Our customer builds 1U servers and ships each one with a rail kit. We need a static rail kit: a pair of rails that holds the server in a 19 inch rack and lets it slide in from the front.

1. Volume: 200,000 kits a year.
2. Server: 434 mm wide, up to 25 kg, centre of mass 300 mm behind its front. Design for 1.2 times that load. It fills its unit, so nothing may pass over or under it.
3. Server sides: up to five shoulder pins a side, 0, 172, 197.5, 349 and 541.5 mm behind the front pin. Heads are 7.5 mm in diameter, necks 4 mm.
4. Server ears: each has a latch that snaps sideways into a fixed eye, at least 2.8 mm high and 2.8 mm deep. The eye sits in front of the post, 7.8 mm above the unit's middle hole and 1.4 mm inboard of it.
5. Rack: EIA-310, hole columns 465.1 mm apart, 450 mm clear between posts, 44.45 mm unit height.
6. Four-post racks: 620 to 850 mm over the posts' outer faces, with 9.5 mm square or 7.1 mm round holes in posts up to 2.5 mm thick. Fitting and removal without tools or loose adapters.
7. Two-post racks: channel uprights 75 to 130 mm deep, open toward the server, mounted mid-length or flush. Screws are allowed here.
8. A rail stays on its posts under a 100 N forward tug. Its release takes at most 15 N.
9. In a four-post rack the loaded server sinks at most 1.5 mm.
10. Drawn forward, the server stops by itself after 100 to 150 mm, until a finger frees it.
11. Dry indoor use, about 50 withdrawals in its life.
12. Space for a 200 x 25 mm printed label on each rail.

The maker is a rack-hardware firm with presses, machining, welding and assembly. Its suppliers cover casting, moulding, extrusion, turning, springs, heat treatment, plating, fasteners and print.

The designer's answer:

## Eight millimetres a side

The posts leave 450 mm and the server takes 434 mm, so each rail has 8 mm of width, including the server's side float. This decides most of the layout.

The design load is 25 x 1.2 x 9.81 = 294 N, or 147 N a rail. With the centre of mass 300 mm back in an 850 mm rack, bending peaks at 147 x 300 x 550 / 850 = 28.5 N m. Mounted flush on a 75 mm two-post upright, the overhang makes it 147 x (300 - 75) = 33 N m. With the server drawn out 125 mm, a front end carries 147 x 675 / 850 = 117 N.

A ledge under the server is the simplest rail, but the server fills its unit. The support has to be beside it. A ball slide with a middle member runs more easily, but about 50 withdrawals don't need that. Nor does it fit: the stack below uses 7.24 mm, and one more 1.2 mm sheet with 0.2 mm of play makes about 8.6 mm.

So the server carries a narrow hat-section chassis member on each side, which slides directly in a greased C channel.

## A channel that also telescopes

The depth range is 230 mm. A slotted rear bracket could cover it, but would need screws to hold the setting. Instead, a rear sleeve wraps the channel and slides on it.

Across the rail lie the sleeve lip, channel lip, channel web and sleeve web, all of 1.21 mm sheet. With 2 mm inside the channel, 0.2 mm of play and 0.2 mm for the sleeve's ribs, they make 7.24 mm. Sheet of 1.5 mm would make 8.4 mm and not fit.

The channel is 38 mm high and has a section modulus of about 580 mm³, so 33 N m gives about 57 MPa. Twist comes on top.

The rail closes to 608 mm between its block faces and opens by 287 mm. At 850 mm, the sleeve's two walls grip the last 115 mm of the channel. The 52 N rear reaction acts 229 mm behind the channel's end, so the front of the grip sees 52 x 229 / 115 = 104 N. Play is only 0.1 mm a side, because looseness here becomes sink.

Shallow ribs carry the sleeve's web on the channel; once the sleeve is drawn out, the front pair does this alone. A stainless leaf inside the channel rubs on the sleeve to keep the setting. At full travel, its pawl rises into a window in the sleeve and stops it.

## One peg for two hole shapes

Interchangeable pegs would be loose adapters, so each peg has two steps. The first 7 mm is a 9.2 mm square, trimmed by a cone for entry. The next 8 mm is 6.8 mm round. Square-hole posts seat on the block's face, and round-hole posts on the shoulder.

The pegs point toward the middle of the rail, so each end sits outside its post. The rail must therefore open at least 15 mm beyond the rack's depth before the pegs can enter, and the 287 mm of travel includes this.

Two pegs in the unit's outer holes carry the weight. A hook in the middle hole only prevents withdrawal. Its inner barb overlaps a square hole's edge by 6.3 - 4.75 = 1.55 mm. 
The outer barb has to hold round holes but slip through square ones, where the 6.8 mm step has (9.5 - 6.8) / 2 = 1.35 mm of side room, or 1.4 mm with its draft. On the hole's centre line, a barb would need 4.7 mm of height to overlap a round edge by 1.15 mm. Off centre it would then catch falsely in a square hole, and a half-seated rail could drop the server. So the whole latch sits 2.2 mm beside the hole's middle, along the post. At the hook's far side, 2.96 mm out, a round hole's edge is only √(3.55² - 2.96²) = 1.96 mm high, and a 3.1 mm barb overlaps it by 1.14 mm. Off centre, it still passes a square hole by 4.75 - 1.4 - 3.1 = 0.25 mm.

The hook is 1.52 mm C45 steel, hardened to 40 HRC. Its heel bears directly on the cast block, which keeps most of the tug out of the plastic button. In a round hole the barb pulls lower than the heel holds, so the button's legs steady the hook with about a quarter of the tug. At 100 N, the shank sees about 180 MPa from pull and bending in a square hole, and the 1.4 mm high neck about 450 MPa in a round one.

The coil spring has a rate of about 3.1 N/mm and is preloaded by 1.2 mm. A square hole releases at (1.2 + 1.55) x 3.1 = 8.5 N, and the button bottoms after 2.3 mm at 10.8 N.

## Holding and stopping the server

Keyholes in the chassis member pass over the server's pins. A leaf spring drops a pawl behind the front pin's head, and two ears lift it again by fingernail.

The same leaf arches up toward the channel web and carries a pressed catch. About 125 mm out, the catch rises into a channel window and stops the server. Pressing the ribbed slope frees it. The channel's lips are flared and cut back at the mouth to gather the member's tapered ends.

## Two posts with the same rail

For mid-length mounting, a bracket riveted to the channel and the sleeve's front flange clamp the upright between them. For flush mounting, the front bracket is unscrewed and turned round. Its second flange goes behind the upright's front flange, and a sliding bracket closes on the upright's back. All these flanges have three 7 mm holes at the rack's 15.875 mm pitch.

## Processes for 200,000 kits

- **Channel, sleeve, brackets and chassis members** are stamped from low-carbon steel and zinc plated, mostly in progressive dies. Each piece has one thickness. The channel's screw collars are drawn and tapped in the die.
- **End blocks** are die-cast zinc, because pegs, pocket and server eye then come in one piece. Walls have draft and the pegs are cored. Two low lugs are staked into keepers, since cast zinc won't take a sharp fold.
- **Buttons** are acetal, moulded over the hooks.
- **Leaf springs** are stainless, with their bends across the grain. The stop spring is formed from hard 301 strip. The lock spring is 420, formed soft and then hardened, because hard strip would tear at the catch.
- **Labels** are die-cut polyester film, 247.5 x 28 mm.

M5 x 10 low-head screws, M3 x 4 countersunk screws and 4 mm tubular rivets are bought as standard parts.

## Building a rail

1. Push the sliding bracket onto the channel from the rear.
2. Rivet in the stop spring, then the fixed bracket, and slide on the sleeve.
3. Lay a button with its hook, and a coil spring, into each block. Stake the keepers.
4. Screw the front bracket to the channel.
5. Screw the blocks to the front bracket and the sleeve, so that the flanges close the latch pockets. Apply the label and grease the track.
6. Rivet a lock spring to each chassis member.

## Check against the brief

1. **Volume:** the pressed, cast and moulded pieces suit 200,000 kits, but capacity for 400,000 rails and 800,000 end blocks a year has to be worked out.
2. **Load:** to be tested. Channel bending is about 57 MPa at most, but twist and the sliding joint need a loaded rail. Nothing passes over or under the server: met.
3. **Pins:** met, with 8.5 mm keyholes for 7.5 mm heads and 4.8 mm slots for 4 mm necks.
4. **Ear latches:** met on four posts and at mid-length, with the eye, 2.9 mm high and 3 mm deep against 2.8 mm, cast into each front block. Missed when flush mounted, because the eye turns round with the front bracket. The kit needs two separate eyes for this, screwed to the uprights' fronts together with the brackets. Their shape and screws have to be worked out: an eye like the cast one ends 7.8 + 3 = 10.8 mm above the middle hole, but a 12 mm screw head in the hole above begins at 15.9 - 6 = 9.9 mm.
5. **Rack:** met at nominal sizes. The tallest pieces are 43.4 mm. Where it passes the post, the front bracket just reaches the edge of the 450 mm opening, so the width has no margin. The sleeve comes within 0.01 mm of it at the rear post. Both have to be thinned or recessed there by the sum of the tolerances. Behind the posts, the flanges stand up to 15.6 mm further out and need free room there.
6. **Four posts:** the depths are met, at 608 to 879 mm for square holes and 594 to 872 mm for round ones. Pegs and latches need no tools or adapters: met. Safe seating is shown at nominal sizes only, as the round-hole barb passes square holes by 0.25 mm even off centre; the tolerances of hook, block and hole have to be set against this. There is 3 mm behind each barb for the post.
7. **Two posts:** met for fit, as the flanges take uprights up to 287 mm deep at mid-length and about 160 mm flush; strength to be tested. When flush mounted, the server's tail is estimated to droop about 2 mm. That reaches into the unit below, so the brackets have to be stiffened or tilt the rail up.
8. **Tug and release:** the tug is to be tested, with the hook at up to about 450 MPa and only some 0.4 mm² of contact in a round hole. Release is met by calculation, with 10.8 N of the allowed 15 N at the end of the stroke.
9. **Sink:** missed by estimate. At 25 kg in an 879 mm rack, 0.9 mm of sag, 0.35 mm of play and the pins' (4.8 - 4) / 2 = 0.4 mm in their slots make 1.65 mm; 1.2 times the load adds 0.18 mm. The slots have to be narrowed and the sleeve stiffened, then a loaded rail tested.
10. **Stop:** the distance is met, at about 125 mm. Safe holding is missed until the catch and its window's edge are undercut. The finger force is to be tested; it is estimated at 15 to 28 N, depending on the server's side float.
11. **Use and life:** plating and grease suit a dry room. Wear over 50 withdrawals is to be tested.
12. **Label:** met, with 247.5 x 28 mm.

The round-hole barb has the smaller overlap, and holds by one corner only. A higher one would hold more surely but catch falsely in square holes, so it has to be tested in both kinds of hole before release. The catch force is another compromise: a stronger arch would hold more surely but be too hard to press. As a 25 kg server could fall, the catch and its window's edge must be undercut, so that a forward pull draws them together. The angle has to be worked out, and freeing the server will take a slight push back first.

Open points, not yet in the model below:

- **Undercut catch:** no release before it is in and tested.
- **Separate eyes, stiffer or tilted brackets:** these hold up flush mounting only.
- **Front bracket and sleeve thinned or recessed at the posts:** needed to give the width a margin.
- **Narrower pin slots, stiffer sleeve:** needed to bring the sink within 1.5 mm.

design.py (build123d, millimetres) builds the pieces and their assembly, and ends with product, the parts list, where each made piece names the folder of its shop programs. Its other words: bodies: what moves as one, the first standing still; joins: how the copies of a body hold; joints: a tree, each at 0 in the pose drawn; stops: copies that meet at the end of a range; followers: pushed along until they touch; springs: their two ends; order: each copy with the way it comes from, and how far; show: about six seconds of the product at work; stands: false if it is held, hung or bolted down; mounted: what a wall, door or bench holds; set: formed after fitting; part_of: the larger machine; limbs: a latch, tab or flap that bends as part of its piece; carries: the load of its use; yearly: how many are made in a year; spec: the ratings, loads, sizes and flows of such a product; tools: tool points with their payload.

FILE: design.py
"""1U static server rail kit: two rack members and two chassis members, laid out side by side.

A rack member lies along x with its front at x = 0 and its outer face up; in the rack, y is upright.
In service a chassis member, the same way up, runs in the channel with its lips behind the channel's.
"""
from math import atan2, degrees

from build123d import *


# Rack posts: EIA-310, 19 inch, 1U
RACK_PITCH, RACK_SPAN = 15.875, 465.1
RACK_HOLES = (-RACK_PITCH, 0, RACK_PITCH)
PEG_HOLES = (-RACK_PITCH, RACK_PITCH)
PEG_SQUARE, PEG_D = 9.2, 6.8  # for square holes of 9.5 and round holes of 7.1
POST_T = 3  # room behind a barb for a post of up to 2.7
DEPTH_MIN, DEPTH_MAX = 608, 879

# Sheets of the rack member, and its levels: it fits between a server of 434 and the posts' opening of 450
T, BRACKET_T, R = 1.21, 1.52, 1  # channel and what wraps it; front and fixed brackets
GAP, FIT = 0.2, 0.1  # play a side; FIT holds where sleeve and sliding bracket run on the channel
BEND, BRACKET_BEND = T + R, BRACKET_T + R
RIB_H = 0.2  # the sleeve glides on its ribs
CHANNEL_Z = T + FIT
CHANNEL_TOP = CHANNEL_Z + 2 * BEND
BRACKET_TOP = CHANNEL_TOP + BRACKET_T
SLIDER_Z = CHANNEL_TOP + FIT
SLEEVE_Z = SLIDER_Z + RIB_H
SLEEVE_TOP = SLEEVE_Z + T
SERVER_W, SERVER_Z = 434, -0.75  # the server's side wall, which floats with its chassis member from -1.4 to -0.4
AXIS_Z = SERVER_Z + (RACK_SPAN - SERVER_W) / 2  # the rack's hole column

# Flanges
FLANGE_W, FLANGE_H, FLANGE_R = 43.4, 6, 2  # the height counts from the hole column
FLANGE_HOLE = 7  # for rack screws of M6, 12-24, M5 or 10-32
ROOT_W, WING_Z = 36, 9.8  # a flange is narrower at its bend

# End block: x from the flange's inner face, z from the hole column
BLOCK_T, BLOCK_LOW, BLOCK_DRAFT, DRAFT = 4.8, -6.6, 3, 1.5
PEG_L, SHOULDER_L, CONE_D, CONE_TIP = 15, 7, 12, 8.2
SPIGOT_D, SPIGOT_L = FLANGE_HOLE - 0.3, 1  # they centre the block in the flange's holes
BLOCK_SCREW, BLOCK_SCREW_L, TAP_DEPTH, TAP_DRILL, DRILL_DEPTH = 5, 10, 10.1, 4.2, 11.4
CORE_D, CORE_DEPTH = 3.8, 14
POCKET_DEPTH, POCKET_FLOOR = 3.2, -5.6
KEEPER_Z, KEEPER_W, KEEPER_L, KEEPER_T = -3.2, 3, 0.9, 0.7  # two staked lips over the button's legs keep the latch in
LUG_W, LUG_H = 1, 0.6  # cast on the pocket's edges and upset flush, they give the keepers their metal
STRIKE_Y, STRIKE_Z, STRIKE_W, STRIKE_H, STRIKE_L = 7.8, -1.4, 6, 4, 7.5
EYE_W, EYE_H, EYE_L = 3.4, 5.4, 4.5  # cored through the block
RAIL_L = BRACKET_T + DEPTH_MIN + 2 * BLOCK_T + T
TRAVEL = DEPTH_MAX - DEPTH_MIN + PEG_L + 1  # the rail opens past the deepest rack, so that its pegs get behind the post

# Latch, in the end block's frame; y counts from LATCH_Y
LATCH_Y = -2.2  # beside the hole's middle and away from the strike: here a low barb holds the edge of a round hole
STROKE = 2.3
BUTTON_X, BUTTON_W, BUTTON_T, BUTTON_TOP, HEAD_LOW = 0.15, 6, 2.8, 8.8, 5
POCKET_W = BUTTON_W + 2 * GAP
NOTCH_PLAY = 0.5  # round the button's head
HUB_W, HUB_LOW, HUB_TOP, HUB_END = 4, -0.4, 4.3, 6.3
HOOK_T, HOOK_LOW, SHANK_TOP = 1.52, 0.8, 3.7
NECK_LOW, NECK_TOP = 0.35, 1.75  # the neck clears a round hole, with the button up or pressed
HEEL_X, HEEL_L, HEEL_TOP = POCKET_DEPTH - FIT, 2.3, 6.8  # the heel's bare face pulls on the block
SQUARE_BARB, SQUARE_FOOT, SQUARE_RAMP = 6.3, 4, 3  # top, foot of the ramp, its length
ROUND_BARB, ROUND_RAMP = 3.1, 2.3  # it passes a square hole without a click, even off centre
BARB_LAND = 0.7
COIL_X, COIL_D, COIL_WIRE, COIL_TURNS, COIL_FREE = 1.6, 2.8, 0.4, 6, 7.6
COIL_L, COIL_SEAT = HOOK_LOW - POCKET_FLOOR, COIL_D + 2 * GAP

# Front bracket
FRONT_L, RETURN_W = 49, 5.5
RETURN_Z = AXIS_Z + 8
TAPER_X, TAPER_Y, NOTCH_Y = (26, 43.5), 16.5, 11
SCREW_X, SCREW_Y, SCREW_D, SCREW_L, SCREW_HEAD = 30.5, 13, 3, 4, 5.6
SCREW_HOLE, SCREW_SINK = 3.8, 6  # the countersunk heads lie flush and leave the bracket no play
COLLAR_D, COLLAR_H = SCREW_D + T, 0.8  # tapped collars inside the channel, beside the chassis member's path
TONGUE_X, TONGUE_END, TONGUE_W, TONGUE_RISE, SLIT, TONGUE_WINDOW = 21, 37, 6, 1.8, 1.6, 18

# Two-post brackets, for channel uprights that are open toward the server. Centre mount: the upright is screwed between
# the fixed bracket and the sleeve's front flange. Flush mount: the front bracket is turned round and stands inside the
# upright, with its second flange bolted behind the upright's front flange; the sliding bracket lies on the upright's back.
FIXED_X, FIXED_L, FIXED_RIVETS = 230, 27.5, (6, 18)
SLIDER_L, SLIDER_WALL, SLIDER_HOLE_X, SLIDER_HOLE_Y, SLIDER_HOLE = 55.5, 4.5, 20, 12.3, 5
SLIDER_X = FIXED_X - SLIDER_L

# Channel: its track is greased
CHANNEL_X, CHANNEL_L, CHANNEL_W = 1, 626, 38
FUNNEL_L, FUNNEL_W = 8, 3  # at the mouth the lips are cut back, and flared toward the server
FLARE, FLARE_RAMP, FLARE_Y, RELIEF_W, RELIEF_END = 1.3, 6, 14, 1.3, 17
FLARE_LINE = [(RELIEF_END, 0), (CHANNEL_X + FUNNEL_L + FLARE_RAMP, 0), (CHANNEL_X + FUNNEL_L, -FLARE), (CHANNEL_X, -FLARE)]
CATCH_WINDOW = (14, 10, 8.5)  # x, length, width: takes the lock spring's catch, under the front bracket

# Rear sleeve: x from its front flange
SLEEVE_X = FIXED_X + FIXED_L
SLEEVE_L = RAIL_L - SLEEVE_X
SLEEVE_W = CHANNEL_W + 2 * (FIT + T)
LIP_Y = 13  # the lips that reach under the channel end here
WALL_START, WALL_END = (5, 12), SLEEVE_L - 5  # near wall, far wall
WINDOW_X, WINDOW_L, WINDOW_W = (33.5, 328.5), 12, 10.5
RIBS, RIB_Y, RIB_W = ((17, 23), (338, 28)), 9.7, 4.2  # middle and length
LABEL_X, LABEL_L, LABEL_W, LABEL_T, LABEL_CUT = 49, 247.5, 28, 0.15, 4.5
TICK_L, TICK_W, TICK_DEPTH = 4, 0.8, 0.2
TICKS = [(LABEL_X - 1.5, 13, 0), (LABEL_X - 1.5, -13, 0), (LABEL_X + LABEL_L + 1.5, -13, 0), (LABEL_X + LABEL_L - 1, 13, 45)]  # x, y, angle

# Chassis member: x from its front tip
MEMBER_L, MEMBER_T, MEMBER_R = 668, 0.91, 0.5
MEMBER_W, MEMBER_H, MEMBER_LIP_W = 17.2, 4.9, 21.1
LEAD_IN, LEAD_BEND = 12, 6  # the whole lead-in, and the part of it that crosses the lip's bend
MOUTH_W = MEMBER_W + 2 * GAP  # between the channel's lips
KEYHOLES, KEY_D, KEY_SLOT, KEY_L = (21, 193, 218.5, 370, 562.5), 8.5, 4.8, 6.5  # for the server's shoulder pins
MEMBER_HOLES = {5: 3.6, 229: 4.8, 345.5: 4.8, 436: 4.8, 486.5: 7, 528: 4.8, 617.5: 4.8, 655.5: 8}
GUIDE_X, GUIDE_Y, GUIDE_W, GUIDE_L = 168, 1, 3.5, 4

# Strip of the leaf springs, and rivets
LEAF_T, LEAF_CORNER = 0.76, 0.7
RIVET_D, RIVET_HOLE, RIVET_HEAD, RIVET_GRIP = 3, 3.2, 4.4, MEMBER_T + LEAF_T
RIVET_BORE = 1.8
RIVET_FLOOR = [(RIVET_BORE / 2, RIVET_GRIP - 0.3), (0, RIVET_GRIP - 0.6)]
CHANNEL_SINK = T - MEMBER_T  # heads lie this far under the face that the sleeve runs on
TUBE_D, TUBE_WALL, TUBE_HEAD, TUBE_HOLE, TUBE_SINK, TUBE_GRIP = 4, 0.5, 6, 4.2, 5.1, T + BRACKET_T

# Lock spring: its pawl drops behind the server's front pin and is lifted by the two ears; the catch stops the server on its way out
LOCK_RIVETS, LOCK_W, LOCK_ARM_W, LOCK_ARM_X, LOCK_R = (55, 63), 11.5, 10, 44, 1.5
HUMP_Z, EAR_X, EAR_ROOT, EAR_W, EAR_SLIT, PIN_PAWL_W = 3.2, 16.5, 22.3, 12.6, 1, 5  # the ears lie flat and reach forward, for a fingernail
LOCK_LINE = [(EAR_X, HUMP_Z), (25.5, HUMP_Z), (27.8, 0), (69, 0), (144, 4.4), (173, -0.05), (175.5, 2)]
PIN_PAWL_LINE = [(EAR_ROOT, HUMP_Z), (20.3, HUMP_Z), (18.8, 0.1)]
LOCK_RIB, LOCK_RIB_L, LOCK_RIB_W, LOCK_RIB_H = 31.5, 53, 5.5, 0.5  # along the front slope
CATCH_X, CATCH_L, CATCH_W, CATCH_H = 66, 6.5, 7.5, 1.5  # along the front slope; a pressed hood whose stop face is sheared square
GUIDE_SLOT = (5, 2.4)
LOCK_FREE = 0.5  # the arch is bent further, so that its tail presses on the web

# Stop spring: its pawl rubs on the sleeve, and rises into the front window at the end of the travel
PAWL_X = SLEEVE_X + WINDOW_X[0] - WINDOW_L / 2 + TRAVEL
PAWL_ROOT, PAWL_RIVETS, PAWL_W, PAWL_R, PAWL_FREE = 33, (39, 48), 8.5, 3.1, 4
PAWL_WINDOW = (PAWL_X + 16, 36, WINDOW_W)  # in the channel
PAWL_LINE = [(0, 1.51), (6, 0.7), (14.5, 0.7), (17.5, 0.2), (PAWL_ROOT, 0), (53, 0)]

ON_FLOOR = (Align.MIN, Align.CENTER, Align.MIN)
RISING = (Align.CENTER, Align.MIN)


def bent(line, t, r):
    """Section of a sheet along its middle line, with the inside radius r at each corner."""
    with BuildSketch() as section:
        with BuildLine():
            FilletPolyline(*line, radius=r + t / 2)
        trace(line_width=t)
    return section.sketch


def rounded(corners):
    """Outline through corners (x, y) or (x, y, radius)."""
    with BuildSketch() as outline:
        with BuildLine():
            Polyline(*[c[:2] for c in corners], close=True)
        make_face()
        for x, y, r in (c for c in corners if len(c) == 3):
            fillet(outline.vertices().sort_by_distance((x, y, 0))[0], r)
    return outline.sketch


def rib(length, width, height):
    """The swelling of a pressed rib, with walls at 45 degrees."""
    with BuildPart() as swelling:
        with BuildSketch():
            SlotOverall(length, width)
        extrude(amount=height, taper=45)
    return swelling.part


def flange_outline(notch):
    """Corners (y, z) of a flange above its bend; the notch takes the head of a release button."""
    top, low, n = AXIS_Z + FLANGE_H, AXIS_Z + HEAD_LOW - STROKE - NOTCH_PLAY, BUTTON_W / 2 + NOTCH_PLAY
    half = [(ROOT_W / 2, WING_Z, 0.8), (FLANGE_W / 2, WING_Z, 1), (FLANGE_W / 2, top, FLANGE_R)]
    cut = [(LATCH_Y - n, top, 0.8), (LATCH_Y - n, low, 0.8), (LATCH_Y + n, low, 0.8), (LATCH_Y + n, top, 0.8)] if notch else []
    return [(-y, z, r) for y, z, r in half] + cut + half[::-1]


def flange(z, outline, holes, t=T):
    """A post flange at x = 0, bent up from a web that lies on the level z and runs on along +x."""
    near, far, bend = outline[0][0], outline[-1][0], t + R
    with BuildPart() as part:
        with BuildSketch(Plane.XZ.offset(-far)):
            with Locations((bend, z + bend)):
                Circle(bend)
                Circle(R, mode=Mode.SUBTRACT)
                Rectangle(bend, bend, align=Align.MAX, mode=Mode.INTERSECT)
        extrude(amount=far - near)
        with BuildSketch(Plane.YZ):
            add(rounded([(near, z + bend), *outline, (far, z + bend)]))
            with Locations([(y, AXIS_Z) for y in holes]):
                Circle(FLANGE_HOLE / 2, mode=Mode.SUBTRACT)
        extrude(amount=t)
    return part.part


POST_FLANGE, BLOCK_FLANGE = flange_outline(notch=False), flange_outline(notch=True)


def wrap_line(level):
    return [(ROOT_W / 2 - 1, level + T / 2), ((SLEEVE_W - T) / 2, level + T / 2), ((SLEEVE_W - T) / 2, T / 2), (LIP_Y, T / 2)]


def wrap(level, starts, end):
    """The two walls and lips that reach round the channel from a web on this level."""
    with BuildPart() as walls:
        for side, start in zip((-1, 1), starts):
            with BuildSketch(Plane.YZ.offset(start)):
                add(bent([(side * y, z) for y, z in wrap_line(level)], T, R))
            extrude(amount=end - start)
    return walls.part


def make_channel():
    with BuildPart() as channel:
        with BuildSketch(Plane.YZ.offset(CHANNEL_X)):
            with Locations((0, CHANNEL_Z + BEND)):
                SlotOverall(CHANNEL_W, 2 * BEND)
                SlotOverall(CHANNEL_W - 2 * T, 2 * R, mode=Mode.SUBTRACT)
                Rectangle(MOUTH_W, BEND, align=(Align.CENTER, Align.MAX), mode=Mode.SUBTRACT)
        extrude(amount=CHANNEL_L)
        with BuildSketch(Plane.XY.offset(CHANNEL_Z)):  # the lips' front ends are freed from the curls and flared
            Rectangle(2 * RELIEF_END, 2 * FLARE_Y)
            with GridLocations(0, 2 * FLARE_Y + RELIEF_W, 1, 2):
                SlotCenterToCenter(2 * RELIEF_END, RELIEF_W)
        extrude(amount=T, mode=Mode.SUBTRACT)
        with BuildSketch(Plane.XZ.offset(MOUTH_W / 2), Plane.XZ.offset(-FLARE_Y)):
            with Locations((0, CHANNEL_Z + T / 2)):
                add(bent(FLARE_LINE, T, R))
        extrude(amount=FLARE_Y - MOUTH_W / 2)
        with BuildSketch():
            with Locations((CHANNEL_X, 0)):
                Trapezoid(MOUTH_W + 2 * FUNNEL_W, FUNNEL_L, degrees(atan2(FUNNEL_L, FUNNEL_W)), rotation=-90, align=RISING)
        extrude(amount=CHANNEL_Z + T, mode=Mode.SUBTRACT)
        with BuildSketch(Plane.XY.offset(CHANNEL_TOP)):
            for x, length, width in (CATCH_WINDOW, PAWL_WINDOW):
                with Locations((x, 0)):
                    RectangleRounded(length, width, 0.8)
        extrude(amount=-T, mode=Mode.SUBTRACT)
        with Locations([(SCREW_X, y, CHANNEL_TOP) for y in (-SCREW_Y, SCREW_Y)]):  # tapped M3
            Cylinder(COLLAR_D / 2, T + COLLAR_H, align=(Align.CENTER, Align.CENTER, Align.MAX))
            CounterSinkHole(SCREW_D / 2, SCREW_D / 2 + GAP, T + COLLAR_H, 90)  # the drawn mouth clears the screw's neck
        with Locations([Location((FIXED_X + x, 0, CHANNEL_TOP - T), (180, 0, 0)) for x in FIXED_RIVETS]):
            CounterSinkHole(TUBE_HOLE / 2, TUBE_SINK / 2, T, 90)
        with Locations([(PAWL_X + x, 0, CHANNEL_TOP) for x in PAWL_RIVETS]):
            CounterSinkHole(RIVET_HOLE / 2, RIVET_HEAD / 2 + CHANNEL_SINK, T, 90)
    return channel.part


def make_rear_sleeve():
    with BuildPart() as sleeve:
        with Locations((BEND, 0, SLEEVE_Z)):
            Box(SLEEVE_L - 2 * BEND, ROOT_W, T, align=ON_FLOOR)
        add(wrap(SLEEVE_Z, WALL_START, WALL_END))
        add(flange(SLEEVE_Z, POST_FLANGE, RACK_HOLES))
        with Locations(Location((SLEEVE_L, 0, 0), (0, 0, 180))):
            add(flange(SLEEVE_Z, BLOCK_FLANGE, PEG_HOLES))
        for x, length in RIBS:
            for z, mode in ((SLEEVE_Z, Mode.ADD), (SLEEVE_TOP, Mode.SUBTRACT)):
                with Locations([Location((x, y, z), (180, 0, 0)) for y in (-RIB_Y, RIB_Y)]):
                    add(rib(length, RIB_W, RIB_H), mode=mode)
        with BuildSketch(Plane.XY.offset(SLEEVE_Z)):
            with Locations([(x, 0) for x in WINDOW_X]):
                RectangleRounded(WINDOW_L, WINDOW_W, 1)
        extrude(amount=T, mode=Mode.SUBTRACT)
        with BuildSketch(Plane.XY.offset(SLEEVE_TOP)):  # ticks that place the label
            with Locations([Location((x, y), angle) for x, y, angle in TICKS]):
                Rectangle(TICK_W, TICK_L)
        extrude(amount=-TICK_DEPTH, mode=Mode.SUBTRACT)
    return sleeve.part


def make_sliding_bracket():
    with BuildPart() as bracket:
        with Locations((BEND, 0, SLIDER_Z)):
            Box(SLIDER_L - BEND, ROOT_W, T, align=ON_FLOOR)
        with Locations([(SLIDER_HOLE_X, y, SLIDER_Z + T) for y in (-SLIDER_HOLE_Y, SLIDER_HOLE_Y)]):
            Hole(SLIDER_HOLE / 2)
        add(wrap(SLIDER_Z, (SLIDER_WALL, SLIDER_WALL), SLIDER_L))
        add(flange(SLIDER_Z, POST_FLANGE, RACK_HOLES))
    return bracket.part


def make_fixed_bracket():
    with BuildPart() as bracket:
        with Locations((0, 0, CHANNEL_TOP)):
            Box(FIXED_L - BRACKET_BEND, ROOT_W, BRACKET_T, align=ON_FLOOR)
        fillet(bracket.edges().filter_by(Axis.Z).group_by(Axis.X)[0], FLANGE_R)
        with Locations([(x, 0, BRACKET_TOP) for x in FIXED_RIVETS]):
            Hole(TUBE_HOLE / 2)
        with Locations(Location((FIXED_L, 0, 0), (0, 0, 180))):
            add(flange(CHANNEL_TOP, POST_FLANGE, RACK_HOLES, BRACKET_T))
    return bracket.part


FRONT_FLANGE = [(-FLANGE_W / 2, WING_Z), *BLOCK_FLANGE[2:-2], (FLANGE_W / 2, WING_Z)]
SECOND_FLANGE = [(-NOTCH_Y, WING_Z, 0.8), (-FLANGE_W / 2, WING_Z, 1), (-FLANGE_W / 2, RETURN_Z - BRACKET_BEND), (FLANGE_W / 2, RETURN_Z - BRACKET_BEND)]
FRONT_PLATE = [(BRACKET_BEND, -FLANGE_W / 2), (FRONT_L - BRACKET_BEND, -FLANGE_W / 2), (FRONT_L - BRACKET_BEND, NOTCH_Y), (TAPER_X[1], NOTCH_Y, 0.8),
               (TAPER_X[1], TAPER_Y, 1), (TAPER_X[0], FLANGE_W / 2, 10), (BRACKET_BEND, FLANGE_W / 2)]
TONGUE_LINE = [(TONGUE_X, 0), (TONGUE_X + 2.5, 0), (TONGUE_X + 8, TONGUE_RISE), (TONGUE_END, 0.3)]


def make_front_bracket(hand):
    """hand = 1 has the strike and the tapered edge at +y, hand = -1 is its mirror image."""
    t = BRACKET_T
    with BuildPart() as bracket:
        with BuildSketch(Plane.XY.offset(CHANNEL_TOP)):
            add(rounded(FRONT_PLATE))
            with Locations((TONGUE_X, 0)):
                RectangleRounded(TONGUE_WINDOW, TONGUE_W + 2 * SLIT, 0.7, align=(Align.MIN, Align.CENTER), mode=Mode.SUBTRACT)
        extrude(amount=t)
        with Locations([(SCREW_X, y, BRACKET_TOP) for y in (-SCREW_Y, SCREW_Y)]):
            CounterSinkHole(SCREW_HOLE / 2, SCREW_SINK / 2, t, 90)
        with BuildSketch(Plane.XZ):  # arched tongue
            with Locations((0, CHANNEL_TOP + t / 2)):
                add(bent(TONGUE_LINE, t, R))
        extrude(amount=TONGUE_W / 2, both=True)
        add(flange(CHANNEL_TOP, FRONT_FLANGE, PEG_HOLES, t))
        with BuildSketch(Plane.YZ):
            with Locations((STRIKE_Y, AXIS_Z + STRIKE_Z)):
                RectangleRounded(STRIKE_W + 2 * GAP, STRIKE_H + 2 * GAP, 0.8)
        extrude(amount=t, mode=Mode.SUBTRACT)
        with Locations(Location((FRONT_L, 0, 0), (0, 0, 180))):
            add(flange(CHANNEL_TOP, SECOND_FLANGE, RACK_HOLES, t))
        with BuildSketch(Plane.XZ):  # return lip of the second flange
            add(bent([(FRONT_L - t / 2, RETURN_Z - BRACKET_BEND - 1), (FRONT_L - t / 2, RETURN_Z - t / 2), (FRONT_L - RETURN_W, RETURN_Z - t / 2)], t, R))
        extrude(amount=FLANGE_W / 2, both=True)
    return bracket.part if hand > 0 else bracket.part.mirror(Plane.XZ)

def block_blank(hand):
    """An end block before its pockets: plate, two stepped pegs with their spigots and, unless hand is 0, the strike."""
    with BuildPart() as peg:
        with BuildSketch():
            Polygon((0, 0), (SHOULDER_L, 0), (SHOULDER_L, CONE_TIP / 2), (0, CONE_D / 2), align=None)
        revolve(axis=Axis.X)
        with BuildSketch(Plane.YZ):
            Rectangle(PEG_SQUARE, PEG_SQUARE)
        extrude(amount=SHOULDER_L, taper=1, mode=Mode.INTERSECT)
        with BuildSketch(Plane.YZ.offset(SHOULDER_L)):
            Circle(PEG_D / 2)
        extrude(amount=PEG_L - SHOULDER_L, taper=1)
        fillet(peg.edges().sort_by(Axis.X)[-1], 1.8)
    with BuildPart() as block:
        with BuildSketch(Plane.YZ):
            with Locations((0, BLOCK_LOW)):
                RectangleRounded(FLANGE_W, FLANGE_H - BLOCK_LOW, 1, align=RISING)
        extrude(amount=BLOCK_T, taper=BLOCK_DRAFT)
        with Locations([(BLOCK_T, y) for y in PEG_HOLES]):
            add(peg.part)
        if hand:  # the server's own latch snaps into this eye
            with BuildSketch(Plane.YZ):
                with Locations((hand * STRIKE_Y, STRIKE_Z)):
                    RectangleRounded(STRIKE_W, STRIKE_H, 0.8)
            extrude(amount=-STRIKE_L, taper=BLOCK_DRAFT)
            chamfer(block.edges().group_by(Axis.X)[0], 0.35)
            fillet(block.faces().filter_by(Plane.YZ).sort_by(SortBy.AREA)[-1].inner_wires()[0].edges(), 0.3)
        with BuildSketch(Plane.YZ):
            with Locations([(y, 0) for y in PEG_HOLES]):
                Circle(SPIGOT_D / 2)
        extrude(amount=-SPIGOT_L, taper=DRAFT)
    return block.part

def make_end_block(hand, tapped=True, staked=True):
    """hand = 1 or -1 is a front block, with its strike on that side; hand = 0 is a rear block."""
    latch_y = LATCH_Y * (hand or 1)
    with BuildPart() as block:
        add(block_blank(hand))
        with BuildSketch(Plane.YZ.offset(POCKET_DEPTH)):  # guide of the button, open at the top
            with Locations((latch_y, POCKET_FLOOR)):
                Rectangle(POCKET_W, BUTTON_TOP - POCKET_FLOOR, align=RISING)
        extrude(amount=-POCKET_DEPTH, taper=-DRAFT, mode=Mode.SUBTRACT)
        floor = block.faces().filter_by(Plane.YZ).sort_by_distance((POCKET_DEPTH, latch_y, 0))[0]
        fillet(floor.edges().sort_by(Axis.Z)[:-1], 0.3)
        with BuildSketch(Plane.YZ.offset(BLOCK_T)):  # window of the hub
            with Locations((latch_y, HUB_LOW - STROKE - GAP)):
                Rectangle(HUB_W + 2 * GAP, HUB_TOP - HUB_LOW + STROKE + GAP, align=RISING)
        extrude(amount=POCKET_DEPTH - BLOCK_T, taper=-DRAFT, mode=Mode.SUBTRACT)
        if hand:
            with BuildSketch(Plane.YZ.offset(BLOCK_T)):
                with Locations((hand * STRIKE_Y, STRIKE_Z)):
                    RectangleRounded(EYE_W, EYE_H, 0.5)
            extrude(amount=-BLOCK_T - EYE_L, taper=DRAFT, mode=Mode.SUBTRACT)
        with BuildSketch(Plane.YZ.offset(-SPIGOT_L)):  # cored pegs
            with Locations([(y, 0) for y in PEG_HOLES]):
                Circle(CORE_D / 2)
        extrude(amount=SPIGOT_L + CORE_DEPTH, taper=DRAFT, mode=Mode.SUBTRACT)
        if tapped:  # M5
            with Locations([Location((0, y, 0), (0, -90, 0)) for y in PEG_HOLES]):
                Hole(BLOCK_SCREW / 2, TAP_DEPTH)
                Hole(TAP_DRILL / 2, DRILL_DEPTH)
        with BuildSketch(Plane.YZ):  # keepers, or the lugs that they are staked from
            with Locations((latch_y, KEEPER_Z)):
                with GridLocations(POCKET_W + GAP + (-KEEPER_L if staked else LUG_W), 0, 2, 1):
                    Rectangle(KEEPER_L if staked else LUG_W, KEEPER_W)
        extrude(amount=KEEPER_T if staked else -LUG_H)
    return block.part


def make_release_button(on_hook=True):
    with BuildPart() as button:
        with BuildSketch(Plane.YZ.offset(BUTTON_X - BRACKET_T)) as head:
            with Locations((0, HEAD_LOW)):
                Rectangle(BUTTON_W, BUTTON_TOP - HEAD_LOW, align=RISING)
            fillet(head.vertices().group_by(Axis.Y)[-1], 2.2)
        extrude(amount=BRACKET_T + BUTTON_T)
        fillet(button.edges().filter_by(Axis.Y).group_by(Axis.Z)[-1] + button.edges().filter_by(GeomType.CIRCLE), 1.3)
        with BuildSketch(Plane.YZ.offset(BUTTON_X)):  # stem
            with Locations((0, HOOK_LOW)):
                Rectangle(BUTTON_W, HEAD_LOW - HOOK_LOW, align=RISING)
        extrude(amount=BUTTON_T)
        with BuildSketch(Plane.YZ.offset(BUTTON_X + KEEPER_T)):  # a leg on each side of the spring, behind the keepers
            with Locations((0, POCKET_FLOOR + STROKE)):
                Rectangle(BUTTON_W, COIL_L - STROKE, align=RISING)
                Rectangle(COIL_SEAT, COIL_L - STROKE, align=RISING, mode=Mode.SUBTRACT)
        extrude(amount=BUTTON_T - KEEPER_T)
        with BuildSketch(Plane.YZ.offset(HUB_END)):
            with Locations((0, HUB_LOW)):
                RectangleRounded(HUB_W, HUB_TOP - HUB_LOW, 1, align=RISING)
        extrude(amount=BUTTON_X + BUTTON_T - HUB_END)
        with Locations((COIL_X, 0, HOOK_LOW)):  # room for the spring under the hub's root
            Box(POCKET_DEPTH, COIL_SEAT, COIL_L, align=(Align.CENTER, Align.CENTER, Align.MAX), mode=Mode.SUBTRACT)
        if on_hook:  # moulded over the hook's heel
            add(make_latch_hook(), mode=Mode.SUBTRACT)
    return button.part


# The inner barb takes posts with square holes, the outer one posts with round holes; each ramp starts inside its hole.
INNER, OUTER, TIP = BLOCK_T + POST_T, BLOCK_T + SHOULDER_L + POST_T, BLOCK_T + PEG_L - 1  # the pegs enter first
INNER_END, OUTER_END = INNER + BARB_LAND + SQUARE_RAMP, OUTER + BARB_LAND + ROUND_RAMP
HOOK_OUTLINE = [(HEEL_X - HEEL_L, HOOK_LOW), (INNER, HOOK_LOW), (INNER_END, NECK_LOW),
                (TIP, NECK_LOW, 0.6), (TIP, NECK_TOP, 0.6), (OUTER_END, NECK_TOP, 0.6),
                (OUTER + BARB_LAND, ROUND_BARB, 0.6), (OUTER, ROUND_BARB, 0.15), (OUTER, NECK_TOP, 0.5),
                (INNER_END, NECK_TOP, 0.5), (INNER_END, SQUARE_FOOT, 0.3),
                (INNER + BARB_LAND, SQUARE_BARB, 0.6), (INNER, SQUARE_BARB, 0.3), (INNER, SHANK_TOP, 0.5),
                (HEEL_X, SHANK_TOP, 0.6), (HEEL_X, HEEL_TOP, 0.6), (HEEL_X - HEEL_L, HEEL_TOP, 0.6)]


def make_latch_hook():
    with BuildPart() as hook:
        with BuildSketch(Plane.XZ):
            add(rounded(HOOK_OUTLINE))
        extrude(amount=HOOK_T / 2, both=True)
    return hook.part


def make_latch_spring():
    with BuildPart() as spring:
        with BuildSketch():
            Circle(COIL_D / 2)
            Circle(COIL_D / 2 - COIL_WIRE, mode=Mode.SUBTRACT)
        extrude(amount=COIL_L)
    return spring.part


MEMBER_HALF = [((MEMBER_W - MEMBER_T) / 2, MEMBER_T / 2), ((MEMBER_W - MEMBER_T) / 2, MEMBER_H - MEMBER_T / 2), (MEMBER_LIP_W / 2, MEMBER_H - MEMBER_T / 2)]
MEMBER_LINE = [(-y, z) for y, z in MEMBER_HALF[::-1]] + MEMBER_HALF


def lead_in():
    """What a slanted notch in the flat takes off the end of one lip."""
    y, z = MEMBER_W / 2 + MEMBER_R, MEMBER_H - MEMBER_T - MEMBER_R
    with BuildPart() as cut:
        for x, out, angle in ((0, y, 0), (LEAD_BEND / 2, y, -45), (LEAD_BEND, y, -90), (LEAD_IN, MEMBER_LIP_W / 2 + 0.01, -90)):
            with BuildSketch(Plane.YZ.offset(x)):
                with Locations(Location((out, z), angle)):
                    Rectangle(6, 3, align=RISING)
        loft(ruled=True)
    return cut.part


def make_chassis_member():
    with BuildPart() as member:
        with BuildSketch(Plane.YZ):
            add(bent(MEMBER_LINE, MEMBER_T, MEMBER_R))
        extrude(amount=MEMBER_L)
        for end in (lead_in(), lead_in().mirror(Plane.YZ.offset(MEMBER_L / 2))):
            add([end, end.mirror(Plane.XZ)], mode=Mode.SUBTRACT)
        with BuildSketch():
            with Locations([(x, 0) for x in KEYHOLES]):
                Circle(KEY_D / 2)
                with Locations((-KEY_L / 2, 0)):
                    SlotCenterToCenter(KEY_L, KEY_SLOT)
            for x, d in MEMBER_HOLES.items():
                with Locations((x, 0)):
                    Circle(d / 2)
        extrude(amount=MEMBER_T, mode=Mode.SUBTRACT)
        with Locations([Location((x, 0, 0), (180, 0, 0)) for x in LOCK_RIVETS]):
            CounterSinkHole(RIVET_HOLE / 2, RIVET_HEAD / 2, MEMBER_T, 90)
        with Locations((GUIDE_X, GUIDE_Y, 0)):  # lanced tab that guides the lock spring's tail
            Box(GUIDE_W, GUIDE_L, MEMBER_T, align=(Align.CENTER, Align.MAX, Align.MIN), mode=Mode.SUBTRACT)
            Box(GUIDE_W, MEMBER_T, GUIDE_L + MEMBER_T / 2, align=(Align.CENTER, Align.CENTER, Align.MIN))
    return member.part


def hood():
    """The swelling of the catch: closed on three sides, with its stop face at x = 0."""
    with BuildPart() as swelling:
        with BuildSketch(Plane.YZ):
            Trapezoid(CATCH_W, CATCH_H, 45, align=RISING)
        extrude(amount=CATCH_L)
        with BuildSketch(Plane.XZ):
            Polygon((0, 0), (CATCH_L, 0), (0, CATCH_H), align=None)
        extrude(amount=CATCH_W / 2, both=True, mode=Mode.INTERSECT)
    return swelling.part


LOCK_EDGE = [(EAR_X, PIN_PAWL_W / 2 + EAR_SLIT, LEAF_CORNER), (EAR_X, EAR_W / 2, 1.5), (EAR_ROOT, EAR_W / 2, LEAF_CORNER),
             (EAR_ROOT + 1.5, LOCK_ARM_W / 2, LEAF_CORNER), (LOCK_ARM_X, LOCK_ARM_W / 2), (LOCK_ARM_X + 3, LOCK_W / 2)]  # an ear and the narrower lifting arm


def make_lock_spring():
    """z = 0 is the middle of the riveted part."""
    (x0, _), (x1, z1) = LOCK_LINE[3:5]
    slope = Location((x0, 0, 0), (0, -degrees(atan2(z1, x1 - x0)), 0))
    half = [(EAR_ROOT, PIN_PAWL_W / 2 + EAR_SLIT), *LOCK_EDGE, (LOCK_LINE[-1][0] + 1, LOCK_W / 2)]
    with BuildPart() as spring:
        with BuildSketch(Plane.XZ):
            add(bent(LOCK_LINE, LEAF_T, LOCK_R))
        extrude(amount=EAR_W / 2, both=True)
        with BuildSketch():
            add(rounded([(x, -y, *r) for x, y, *r in half] + half[::-1]))
            with Locations([(x, 0) for x in LOCK_RIVETS]):
                Circle(RIVET_HOLE / 2, mode=Mode.SUBTRACT)
            with Locations((GUIDE_X, GUIDE_Y)):
                RectangleRounded(*GUIDE_SLOT, 0.8, mode=Mode.SUBTRACT)
        extrude(amount=MEMBER_H, both=True, mode=Mode.INTERSECT)
        fillet(spring.edges().filter_by(lambda edge: abs(edge.length - LEAF_T) < 0.001).group_by(Axis.X)[-1], LEAF_CORNER)
        with BuildSketch(Plane.XZ):
            add(bent(PIN_PAWL_LINE, LEAF_T, LOCK_R))
        extrude(amount=PIN_PAWL_W / 2, both=True)
        with Locations(slope):
            for z, mode in ((LEAF_T / 2, Mode.ADD), (-LEAF_T / 2, Mode.SUBTRACT)):
                with Locations((LOCK_RIB, 0, z)):
                    add(rib(LOCK_RIB_L, LOCK_RIB_W, LOCK_RIB_H), mode=mode)
                with Locations((CATCH_X, 0, z)):
                    add(hood(), mode=mode)
    return spring.part


def make_stop_spring():
    """Drawn as the sleeve holds it down; z = 0 is the middle of the riveted part."""
    with BuildPart() as spring:
        with BuildSketch(Plane.XZ):
            add(bent(PAWL_LINE, LEAF_T, PAWL_R))
        extrude(amount=PAWL_W / 2, both=True)
        with Locations([(x, 0) for x in PAWL_RIVETS]):
            Hole(RIVET_HOLE / 2)
    return spring.part


LABEL_OUTLINE = [(0, -LABEL_W / 2, 1), (LABEL_L, -LABEL_W / 2, 1), (LABEL_L, LABEL_W / 2 - LABEL_CUT, 1),
                 (LABEL_L - LABEL_CUT, LABEL_W / 2, 1), (0, LABEL_W / 2, 1)]


def make_label():
    with BuildPart() as label:
        with BuildSketch():
            add(rounded(LABEL_OUTLINE))
        extrude(amount=LABEL_T)
    return label.part


def make_block_screw():
    with BuildPart() as screw:
        Cylinder(4.5, 1.5, align=(Align.CENTER, Align.CENTER, Align.MIN))
        fillet(screw.edges().sort_by(Axis.Z)[-1], 1)
        Cylinder(BLOCK_SCREW / 2, BLOCK_SCREW_L, align=(Align.CENTER, Align.CENTER, Align.MAX))
        with BuildSketch(Plane.XY.offset(1.5)):
            RegularPolygon(1.5, 6, major_radius=False)
        extrude(amount=-2, mode=Mode.SUBTRACT)
    return screw.part


def make_bracket_screw():
    """The countersunk head's face is z = 0."""
    r, h, sink = SCREW_D / 2, SCREW_HEAD / 2, SCREW_SINK / 2
    with BuildPart() as screw:
        with BuildSketch(Plane.XZ):
            Polygon((0, 0), (0, -SCREW_L), (r, -SCREW_L), (r, r - sink), (h, h - sink), (h, 0), align=None)
        revolve(axis=Axis.Z)
        with BuildSketch():
            Rectangle(SCREW_D, 0.7)
            Rectangle(0.7, SCREW_D)
        extrude(amount=-1, mode=Mode.SUBTRACT)
    return screw.part


def make_flush_rivet():
    """As set: the countersunk head's face is z = 0, the hollow end is rolled over."""
    r, h = RIVET_D / 2, RIVET_HEAD / 2
    with BuildPart() as rivet:
        with BuildSketch(Plane.XZ):
            add(rounded([(0, 0), (h, 0), (r, h - r), (r, RIVET_GRIP), (h, RIVET_GRIP), (h, RIVET_GRIP + 0.7, 0.6),
                         (RIVET_BORE / 2, RIVET_GRIP + 0.7, 0.5), *RIVET_FLOOR]))
        revolve(axis=Axis.Z)
    return rivet.part


def make_tubular_rivet():
    """As set: the flange seats on z = 0, the tube is flared into the channel's countersink and rolled over."""
    r, h, w, sink = TUBE_D / 2, TUBE_HEAD / 2, TUBE_WALL, TUBE_SINK / 2
    with BuildPart() as rivet:
        with BuildSketch(Plane.XZ):
            add(rounded([(r - w, w, 0.6), (h, w, 0.3), (h, 0), (r, 0), (r, sink - r - TUBE_GRIP), (sink, -TUBE_GRIP), (h - 0.2, -TUBE_GRIP),
                         (h - 0.2, -TUBE_GRIP - w, 0.3), (r - w, -TUBE_GRIP - w, 0.6)]))
        revolve(axis=Axis.Z)
    return rivet.part


# Layout on the bench
RAILS = [Location((0, 0, 0)), Location((-3, 67, 0), (0, 0, -0.75))]
MEMBERS = [Location((-24, 122, 0), (0, 0, -1.15)), Location((-16.5, 161, 0), (0, 0, -1))]
SLIDER_SET = (0, -7.5)
ENDS = [rail * end for rail in RAILS for end in (Location((BRACKET_T, 0, AXIS_Z)), Location((RAIL_L - T, 0, AXIS_Z), (0, 0, 180)))]
LATCHES = [end * Pos(0, y, 0) for end, y in zip(ENDS, (LATCH_Y, LATCH_Y, -LATCH_Y, LATCH_Y))]  # the left front block is a mirror image
PAWL_AT = Location((PAWL_X, 0, CHANNEL_TOP - T - LEAF_T / 2))
LOCK_AT = Location((0, 0, MEMBER_T + LEAF_T / 2))

if __name__ == "__main__":
    channel, sleeve, slider, fixed = make_channel(), make_rear_sleeve(), make_sliding_bracket(), make_fixed_bracket()
    rear_block, button, hook, coil = make_end_block(0), make_release_button(), make_latch_hook(), make_latch_spring()
    member, lock, pawl, label = make_chassis_member(), make_lock_spring(), make_stop_spring(), make_label()
    block_screw, bracket_screw = make_block_screw(), make_bracket_screw()
    rivet, tube = make_flush_rivet(), make_tubular_rivet()
    assembly = Compound(children=[
        *[rail * channel for rail in RAILS],  # Channel
        *[rail * Pos(SLEEVE_X, 0, 0) * sleeve for rail in RAILS],  # Rear sleeve
        *[rail * Pos(SLIDER_X + x, 0, 0) * slider for rail, x in zip(RAILS, SLIDER_SET)],  # Sliding bracket
        *[rail * Pos(FIXED_X, 0, 0) * fixed for rail in RAILS],  # Fixed bracket
        RAILS[0] * make_front_bracket(1),  # Right front bracket-1
        RAILS[1] * make_front_bracket(-1),  # Left front bracket-1
        ENDS[0] * make_end_block(1),  # Right front block-1
        ENDS[2] * make_end_block(-1),  # Left front block-1
        *[end * rear_block for end in ENDS[1::2]],  # Rear block
        *[latch * button for latch in LATCHES],  # Release button
        *[latch * hook for latch in LATCHES],  # Latch hook
        *[latch * Pos(COIL_X, 0, POCKET_FLOOR) * coil for latch in LATCHES],  # Latch spring
        *[end * Location((-t, y, 0), (0, -90, 0)) * block_screw for end, t in zip(ENDS, 2 * (BRACKET_T, T)) for y in PEG_HOLES],  # Block screw
        *[rail * Pos(SCREW_X, y, BRACKET_TOP) * bracket_screw for rail in RAILS for y in (-SCREW_Y, SCREW_Y)],  # Bracket screw
        *[rail * Pos(FIXED_X + x, 0, BRACKET_TOP) * tube for rail in RAILS for x in FIXED_RIVETS],  # Tubular rivet
        *[rail * PAWL_AT * pawl for rail in RAILS],  # Stop spring
        *[rail * Location((PAWL_X + x, 0, CHANNEL_TOP - CHANNEL_SINK), (180, 0, 0)) * rivet for rail in RAILS for x in PAWL_RIVETS],  # Flush rivet
        *[rail * Pos(SLEEVE_X + LABEL_X, 0, SLEEVE_TOP) * label for rail in RAILS],  # Label
        *[place * member for place in MEMBERS],  # Chassis member
        *[place * LOCK_AT * lock for place in MEMBERS],  # Lock spring
        *[place * Pos(x, 0, 0) * rivet for place in MEMBERS for x in LOCK_RIVETS],  # Flush rivet
    ])


def spot(place, *point):
    return list((place * Pos(*point)).position)


def way(place, *direction):
    return list(Vector(spot(place, *direction)) - place.position)


def copies(name, *numbers):
    return [f"{name}-{n}" for n in numbers]


def put(place, names, direction, travel):
    return {"put": names, "from": way(place, *direction), "travel": travel}


UP, DOWN, FRONT, REAR = (0, 0, 1), (0, 0, -1), (-1, 0, 0), (1, 0, 0)
BLOCKS = ["Right front block-1", "Rear block-1", "Left front block-1", "Rear block-2"]
FRONT_BRACKETS = ["Right front bracket-1", "Left front bracket-1"]
bodies, joins, joints, stops, limbs, followers, springs, order = {"frame": ["Channel-1"]}, [], [], [], [], [], [], []

for n, rail in enumerate(RAILS, 1):
    channel, sleeve, slider, fixed, pawl = (f"{name}-{n}" for name in ("Channel", "Rear sleeve", "Sliding bracket", "Fixed bracket", "Stop spring"))
    front, pair, along = FRONT_BRACKETS[n - 1], (2 * n - 1, 2 * n), way(rail, *REAR)
    forward, back = FRONT_L - SLIDER_X - SLIDER_SET[n - 1], -SLIDER_SET[n - 1]
    bodies[f"sleeve {n}"] = [sleeve, f"Label-{n}", f"Rear block-{n}", *copies("Block screw", 4 * n - 1, 4 * n)]
    bodies[f"slider {n}"] = [slider]
    joins += [[f"Label-{n}", sleeve, "glue"]]
    joins += [[rivet, pawl, "stake"] for rivet in copies("Flush rivet", *pair)]
    joins += [[rivet, channel, "stake"] for rivet in copies("Tubular rivet", *pair)]
    joints += [{"name": f"depth {n}", "type": "slide", "on": "frame", "moves": f"sleeve {n}", "at": spot(rail, SLEEVE_X, 0, SLEEVE_Z),
                "axis": along, "range": [0, TRAVEL], "holds_by": [pawl, sleeve]},
               {"name": f"two-post {n}", "type": "slide", "on": "frame", "moves": f"slider {n}", "at": spot(rail, SLIDER_X, 0, SLIDER_Z),
                "axis": along, "range": [forward, back]}]
    stops += [{"joint": f"depth {n}", "at": 0, "between": [sleeve, fixed]},
              {"joint": f"depth {n}", "at": TRAVEL, "between": [sleeve, f"pawl {n}"]},
              {"joint": f"two-post {n}", "at": forward, "between": [slider, front]},
              {"joint": f"two-post {n}", "at": back, "between": [slider, fixed]}]
    limbs += [{"name": f"pawl {n}", "of": pawl, "box": [[-1, -PAWL_W, -3], [PAWL_ROOT, PAWL_W, 3]],
               "at": spot(rail * PAWL_AT, PAWL_ROOT, 0, 0), "axis": way(rail, 0, 1, 0), "range": [0, PAWL_FREE]}]
    followers += [{"joint": f"pawl {n}", "between": [f"pawl {n}", sleeve], "toward": 1}]
    steps = [{"put": [channel]}, put(rail, [slider], REAR, 470),
             put(rail, [pawl], DOWN, 10), put(rail, copies("Flush rivet", *pair), UP, 10),
             put(rail, [fixed], UP, 10), put(rail, copies("Tubular rivet", *pair), UP, 10), put(rail, [sleeve], REAR, 380),
             put(rail, [front], UP, 20), put(rail, copies("Bracket screw", *pair), UP, 10)]
    for k, body in zip(pair, ("frame", f"sleeve {n}")):
        end, block, button, hook, coil = LATCHES[k - 1], BLOCKS[k - 1], f"Release button-{k}", f"Latch hook-{k}", f"Latch spring-{k}"
        bodies[f"latch {k}"] = [button, hook]
        joins += [[button, hook, "overmould"]]
        joints += [{"name": f"latch {k}", "type": "slide", "on": body, "moves": f"latch {k}", "at": spot(end, COIL_X, 0, 0),
                    "axis": list(DOWN), "range": [0, STROKE]}]
        stops += [{"joint": f"latch {k}", "at": at, "between": [button, block]} for at in (0, STROKE)]
        springs += [{"copy": coil, "from": [body, spot(end, COIL_X, 0, POCKET_FLOOR)], "to": [f"latch {k}", spot(end, COIL_X, 0, HOOK_LOW)]}]
        steps += [{"group": f"end {k}", "steps": [
                      {"put": [block]},
                      {"group": f"hook {k}", "steps": [{"put": [hook]}, put(end, [button], FRONT, 10)]},
                      {"put": [f"@hook {k}"], "path": [way(end, 0, 0, -STROKE), way(end, -30, 0, 0)]},
                      put(end, [coil], FRONT, 10)]},  # then the block's keepers are staked
                  {"put": [f"@end {k}"], "path": [way(end, STRIKE_L + 1, 0, 0), way(end, 0, 0, 20)]},
                  put(end, copies("Block screw", 2 * k - 1, 2 * k), FRONT, 15)]
    order += [{"group": f"rack member {n}", "steps": steps + [put(rail, [f"Label-{n}"], UP, 20)]}, put(rail, [f"@rack member {n}"], UP, 30)]

for n, place in enumerate(MEMBERS, 1):
    member, lock, rivets = f"Chassis member-{n}", f"Lock spring-{n}", copies("Flush rivet", 2 * n + 3, 2 * n + 4)
    joins += [[rivet, lock, "stake"] for rivet in rivets]
    limbs += [{"name": f"lift tab {n}", "of": lock, "box": [[0, -LOCK_W, -1], [LOCK_ARM_X + 4, LOCK_W, 5]],
               "at": spot(place * LOCK_AT, LOCK_ARM_X + 4, 0, 0), "axis": way(place, 0, 1, 0), "range": [0, 4]}]
    order += [{"group": f"chassis member {n}", "steps": [{"put": [member]}, put(place, [lock], UP, 10), put(place, rivets, DOWN, 10)]},
              put(place, [f"@chassis member {n}"], UP, 30)]


def made(folder, material="steel DC01", finish="zinc steel", **more):
    return {"folder": folder, "material": material, "finish": finish, **more}


CASTING = {"material": "zinc", "finish": "grey cast zinc", "set": True}
LEAF = {"finish": "stainless steel", "flexible": True}
STEEL_PART = {"material": "steel", "finish": "zinc steel"}

product = {
    "name": "1U static server rail kit",
    "yearly": 200000,

    "pieces": {
        "Channel": made("channel"),
        "Rear sleeve": made("rear_sleeve", "mild steel S235"),
        "Sliding bracket": made("sliding_bracket", "mild steel S235"),
        "Fixed bracket": made("fixed_bracket"),
        "Right front bracket": made("right_front_bracket"),
        "Left front bracket": made("left_front_bracket"),
        "Right front block": made("right_front_block", **CASTING),
        "Left front block": made("left_front_block", **CASTING),
        "Rear block": made("rear_block", **CASTING),
        "Release button": made("release_button", "acetal (POM)", "#22b0d8 plastic"),
        "Latch hook": made("latch_hook", "steel C45"),
        "Latch spring": made("latch_spring", "spring steel", "steel"),
        "Stop spring": made("stop_spring", "stainless spring steel 301", **LEAF),
        "Label": made("label", "PET", "#dcdde4 plastic"),
        "Chassis member": made("chassis_member"),
        "Lock spring": made("lock_spring", "stainless steel 420", **LEAF),
        "Flush rivet": made("flush_rivet", "cold-heading steel C10C", set=True),
        "Block screw": {"bought": "ultra-low head socket screw M5 x 10, thread lock", **STEEL_PART, "grams": 2,
                        "threads": [{"male": True, "d": BLOCK_SCREW, "pitch": 0.8, "from": [0, 0, 0], "to": [0, 0, -BLOCK_SCREW_L]}]},
        "Bracket screw": {"bought": "countersunk screw M3 x 4, DIN 965, cross recess, thread lock", **STEEL_PART, "grams": 0.3,
                          "threads": [{"male": True, "d": SCREW_D, "pitch": 0.5, "from": [0, 0, (SCREW_D - SCREW_SINK) / 2], "to": [0, 0, -SCREW_L]}]},
        "Tubular rivet": {"bought": "tubular rivet 4 x 0.5 x 5, DIN 7340, steel, grips 2.7", **STEEL_PART, "grams": 0.3, "set": True},
    },
    "bodies": bodies, "joins": joins, "joints": joints, "stops": stops, "limbs": limbs, "followers": followers,
    "springs": springs, "order": order,
    "stands": False,  # the front posts hold the front blocks, the server the chassis members, the rear posts the rear blocks
    "mounted": [*BLOCKS[::2], *copies("Chassis member", 1, 2), *BLOCKS[1::2]],
    "carries": [{"on": copies("Channel", 1, 2), "newtons": 245, "way": [0, -1, 0]}],  # the server bears on them through the chassis members
    "part_of": "19 inch server rack",
    "show": [{"move": {"depth 1": TRAVEL, "depth 2": TRAVEL}, "seconds": 1.5},
             {"move": {f"latch {k}": STROKE for k in (1, 2, 3, 4)}, "seconds": 0.5},
             {"move": {f"latch {k}": 0 for k in (1, 2, 3, 4)}, "seconds": 0.3},
             {"move": {"lift tab 1": 4, "lift tab 2": 4, "two-post 1": -100, "two-post 2": -100}, "seconds": 1.2},
             {"move": {"lift tab 1": 0, "lift tab 2": 0, "two-post 1": 0, "two-post 2": 0}, "seconds": 1},
             {"move": {"depth 1": 0, "depth 2": 0}, "seconds": 1.5}],
    "spec": {"mates": [[block, "rack 19 rail"] for block in BLOCKS[:2]], "rated_kg": 25, "grams": 1700,
             # a rail comes off end by end: each block's button is pressed and its pegs are drawn out
             "swap": {"pull": [-1, 0, 0], "grip": "Right front bracket-1", "release": "latch 1", "tools": False}},
}
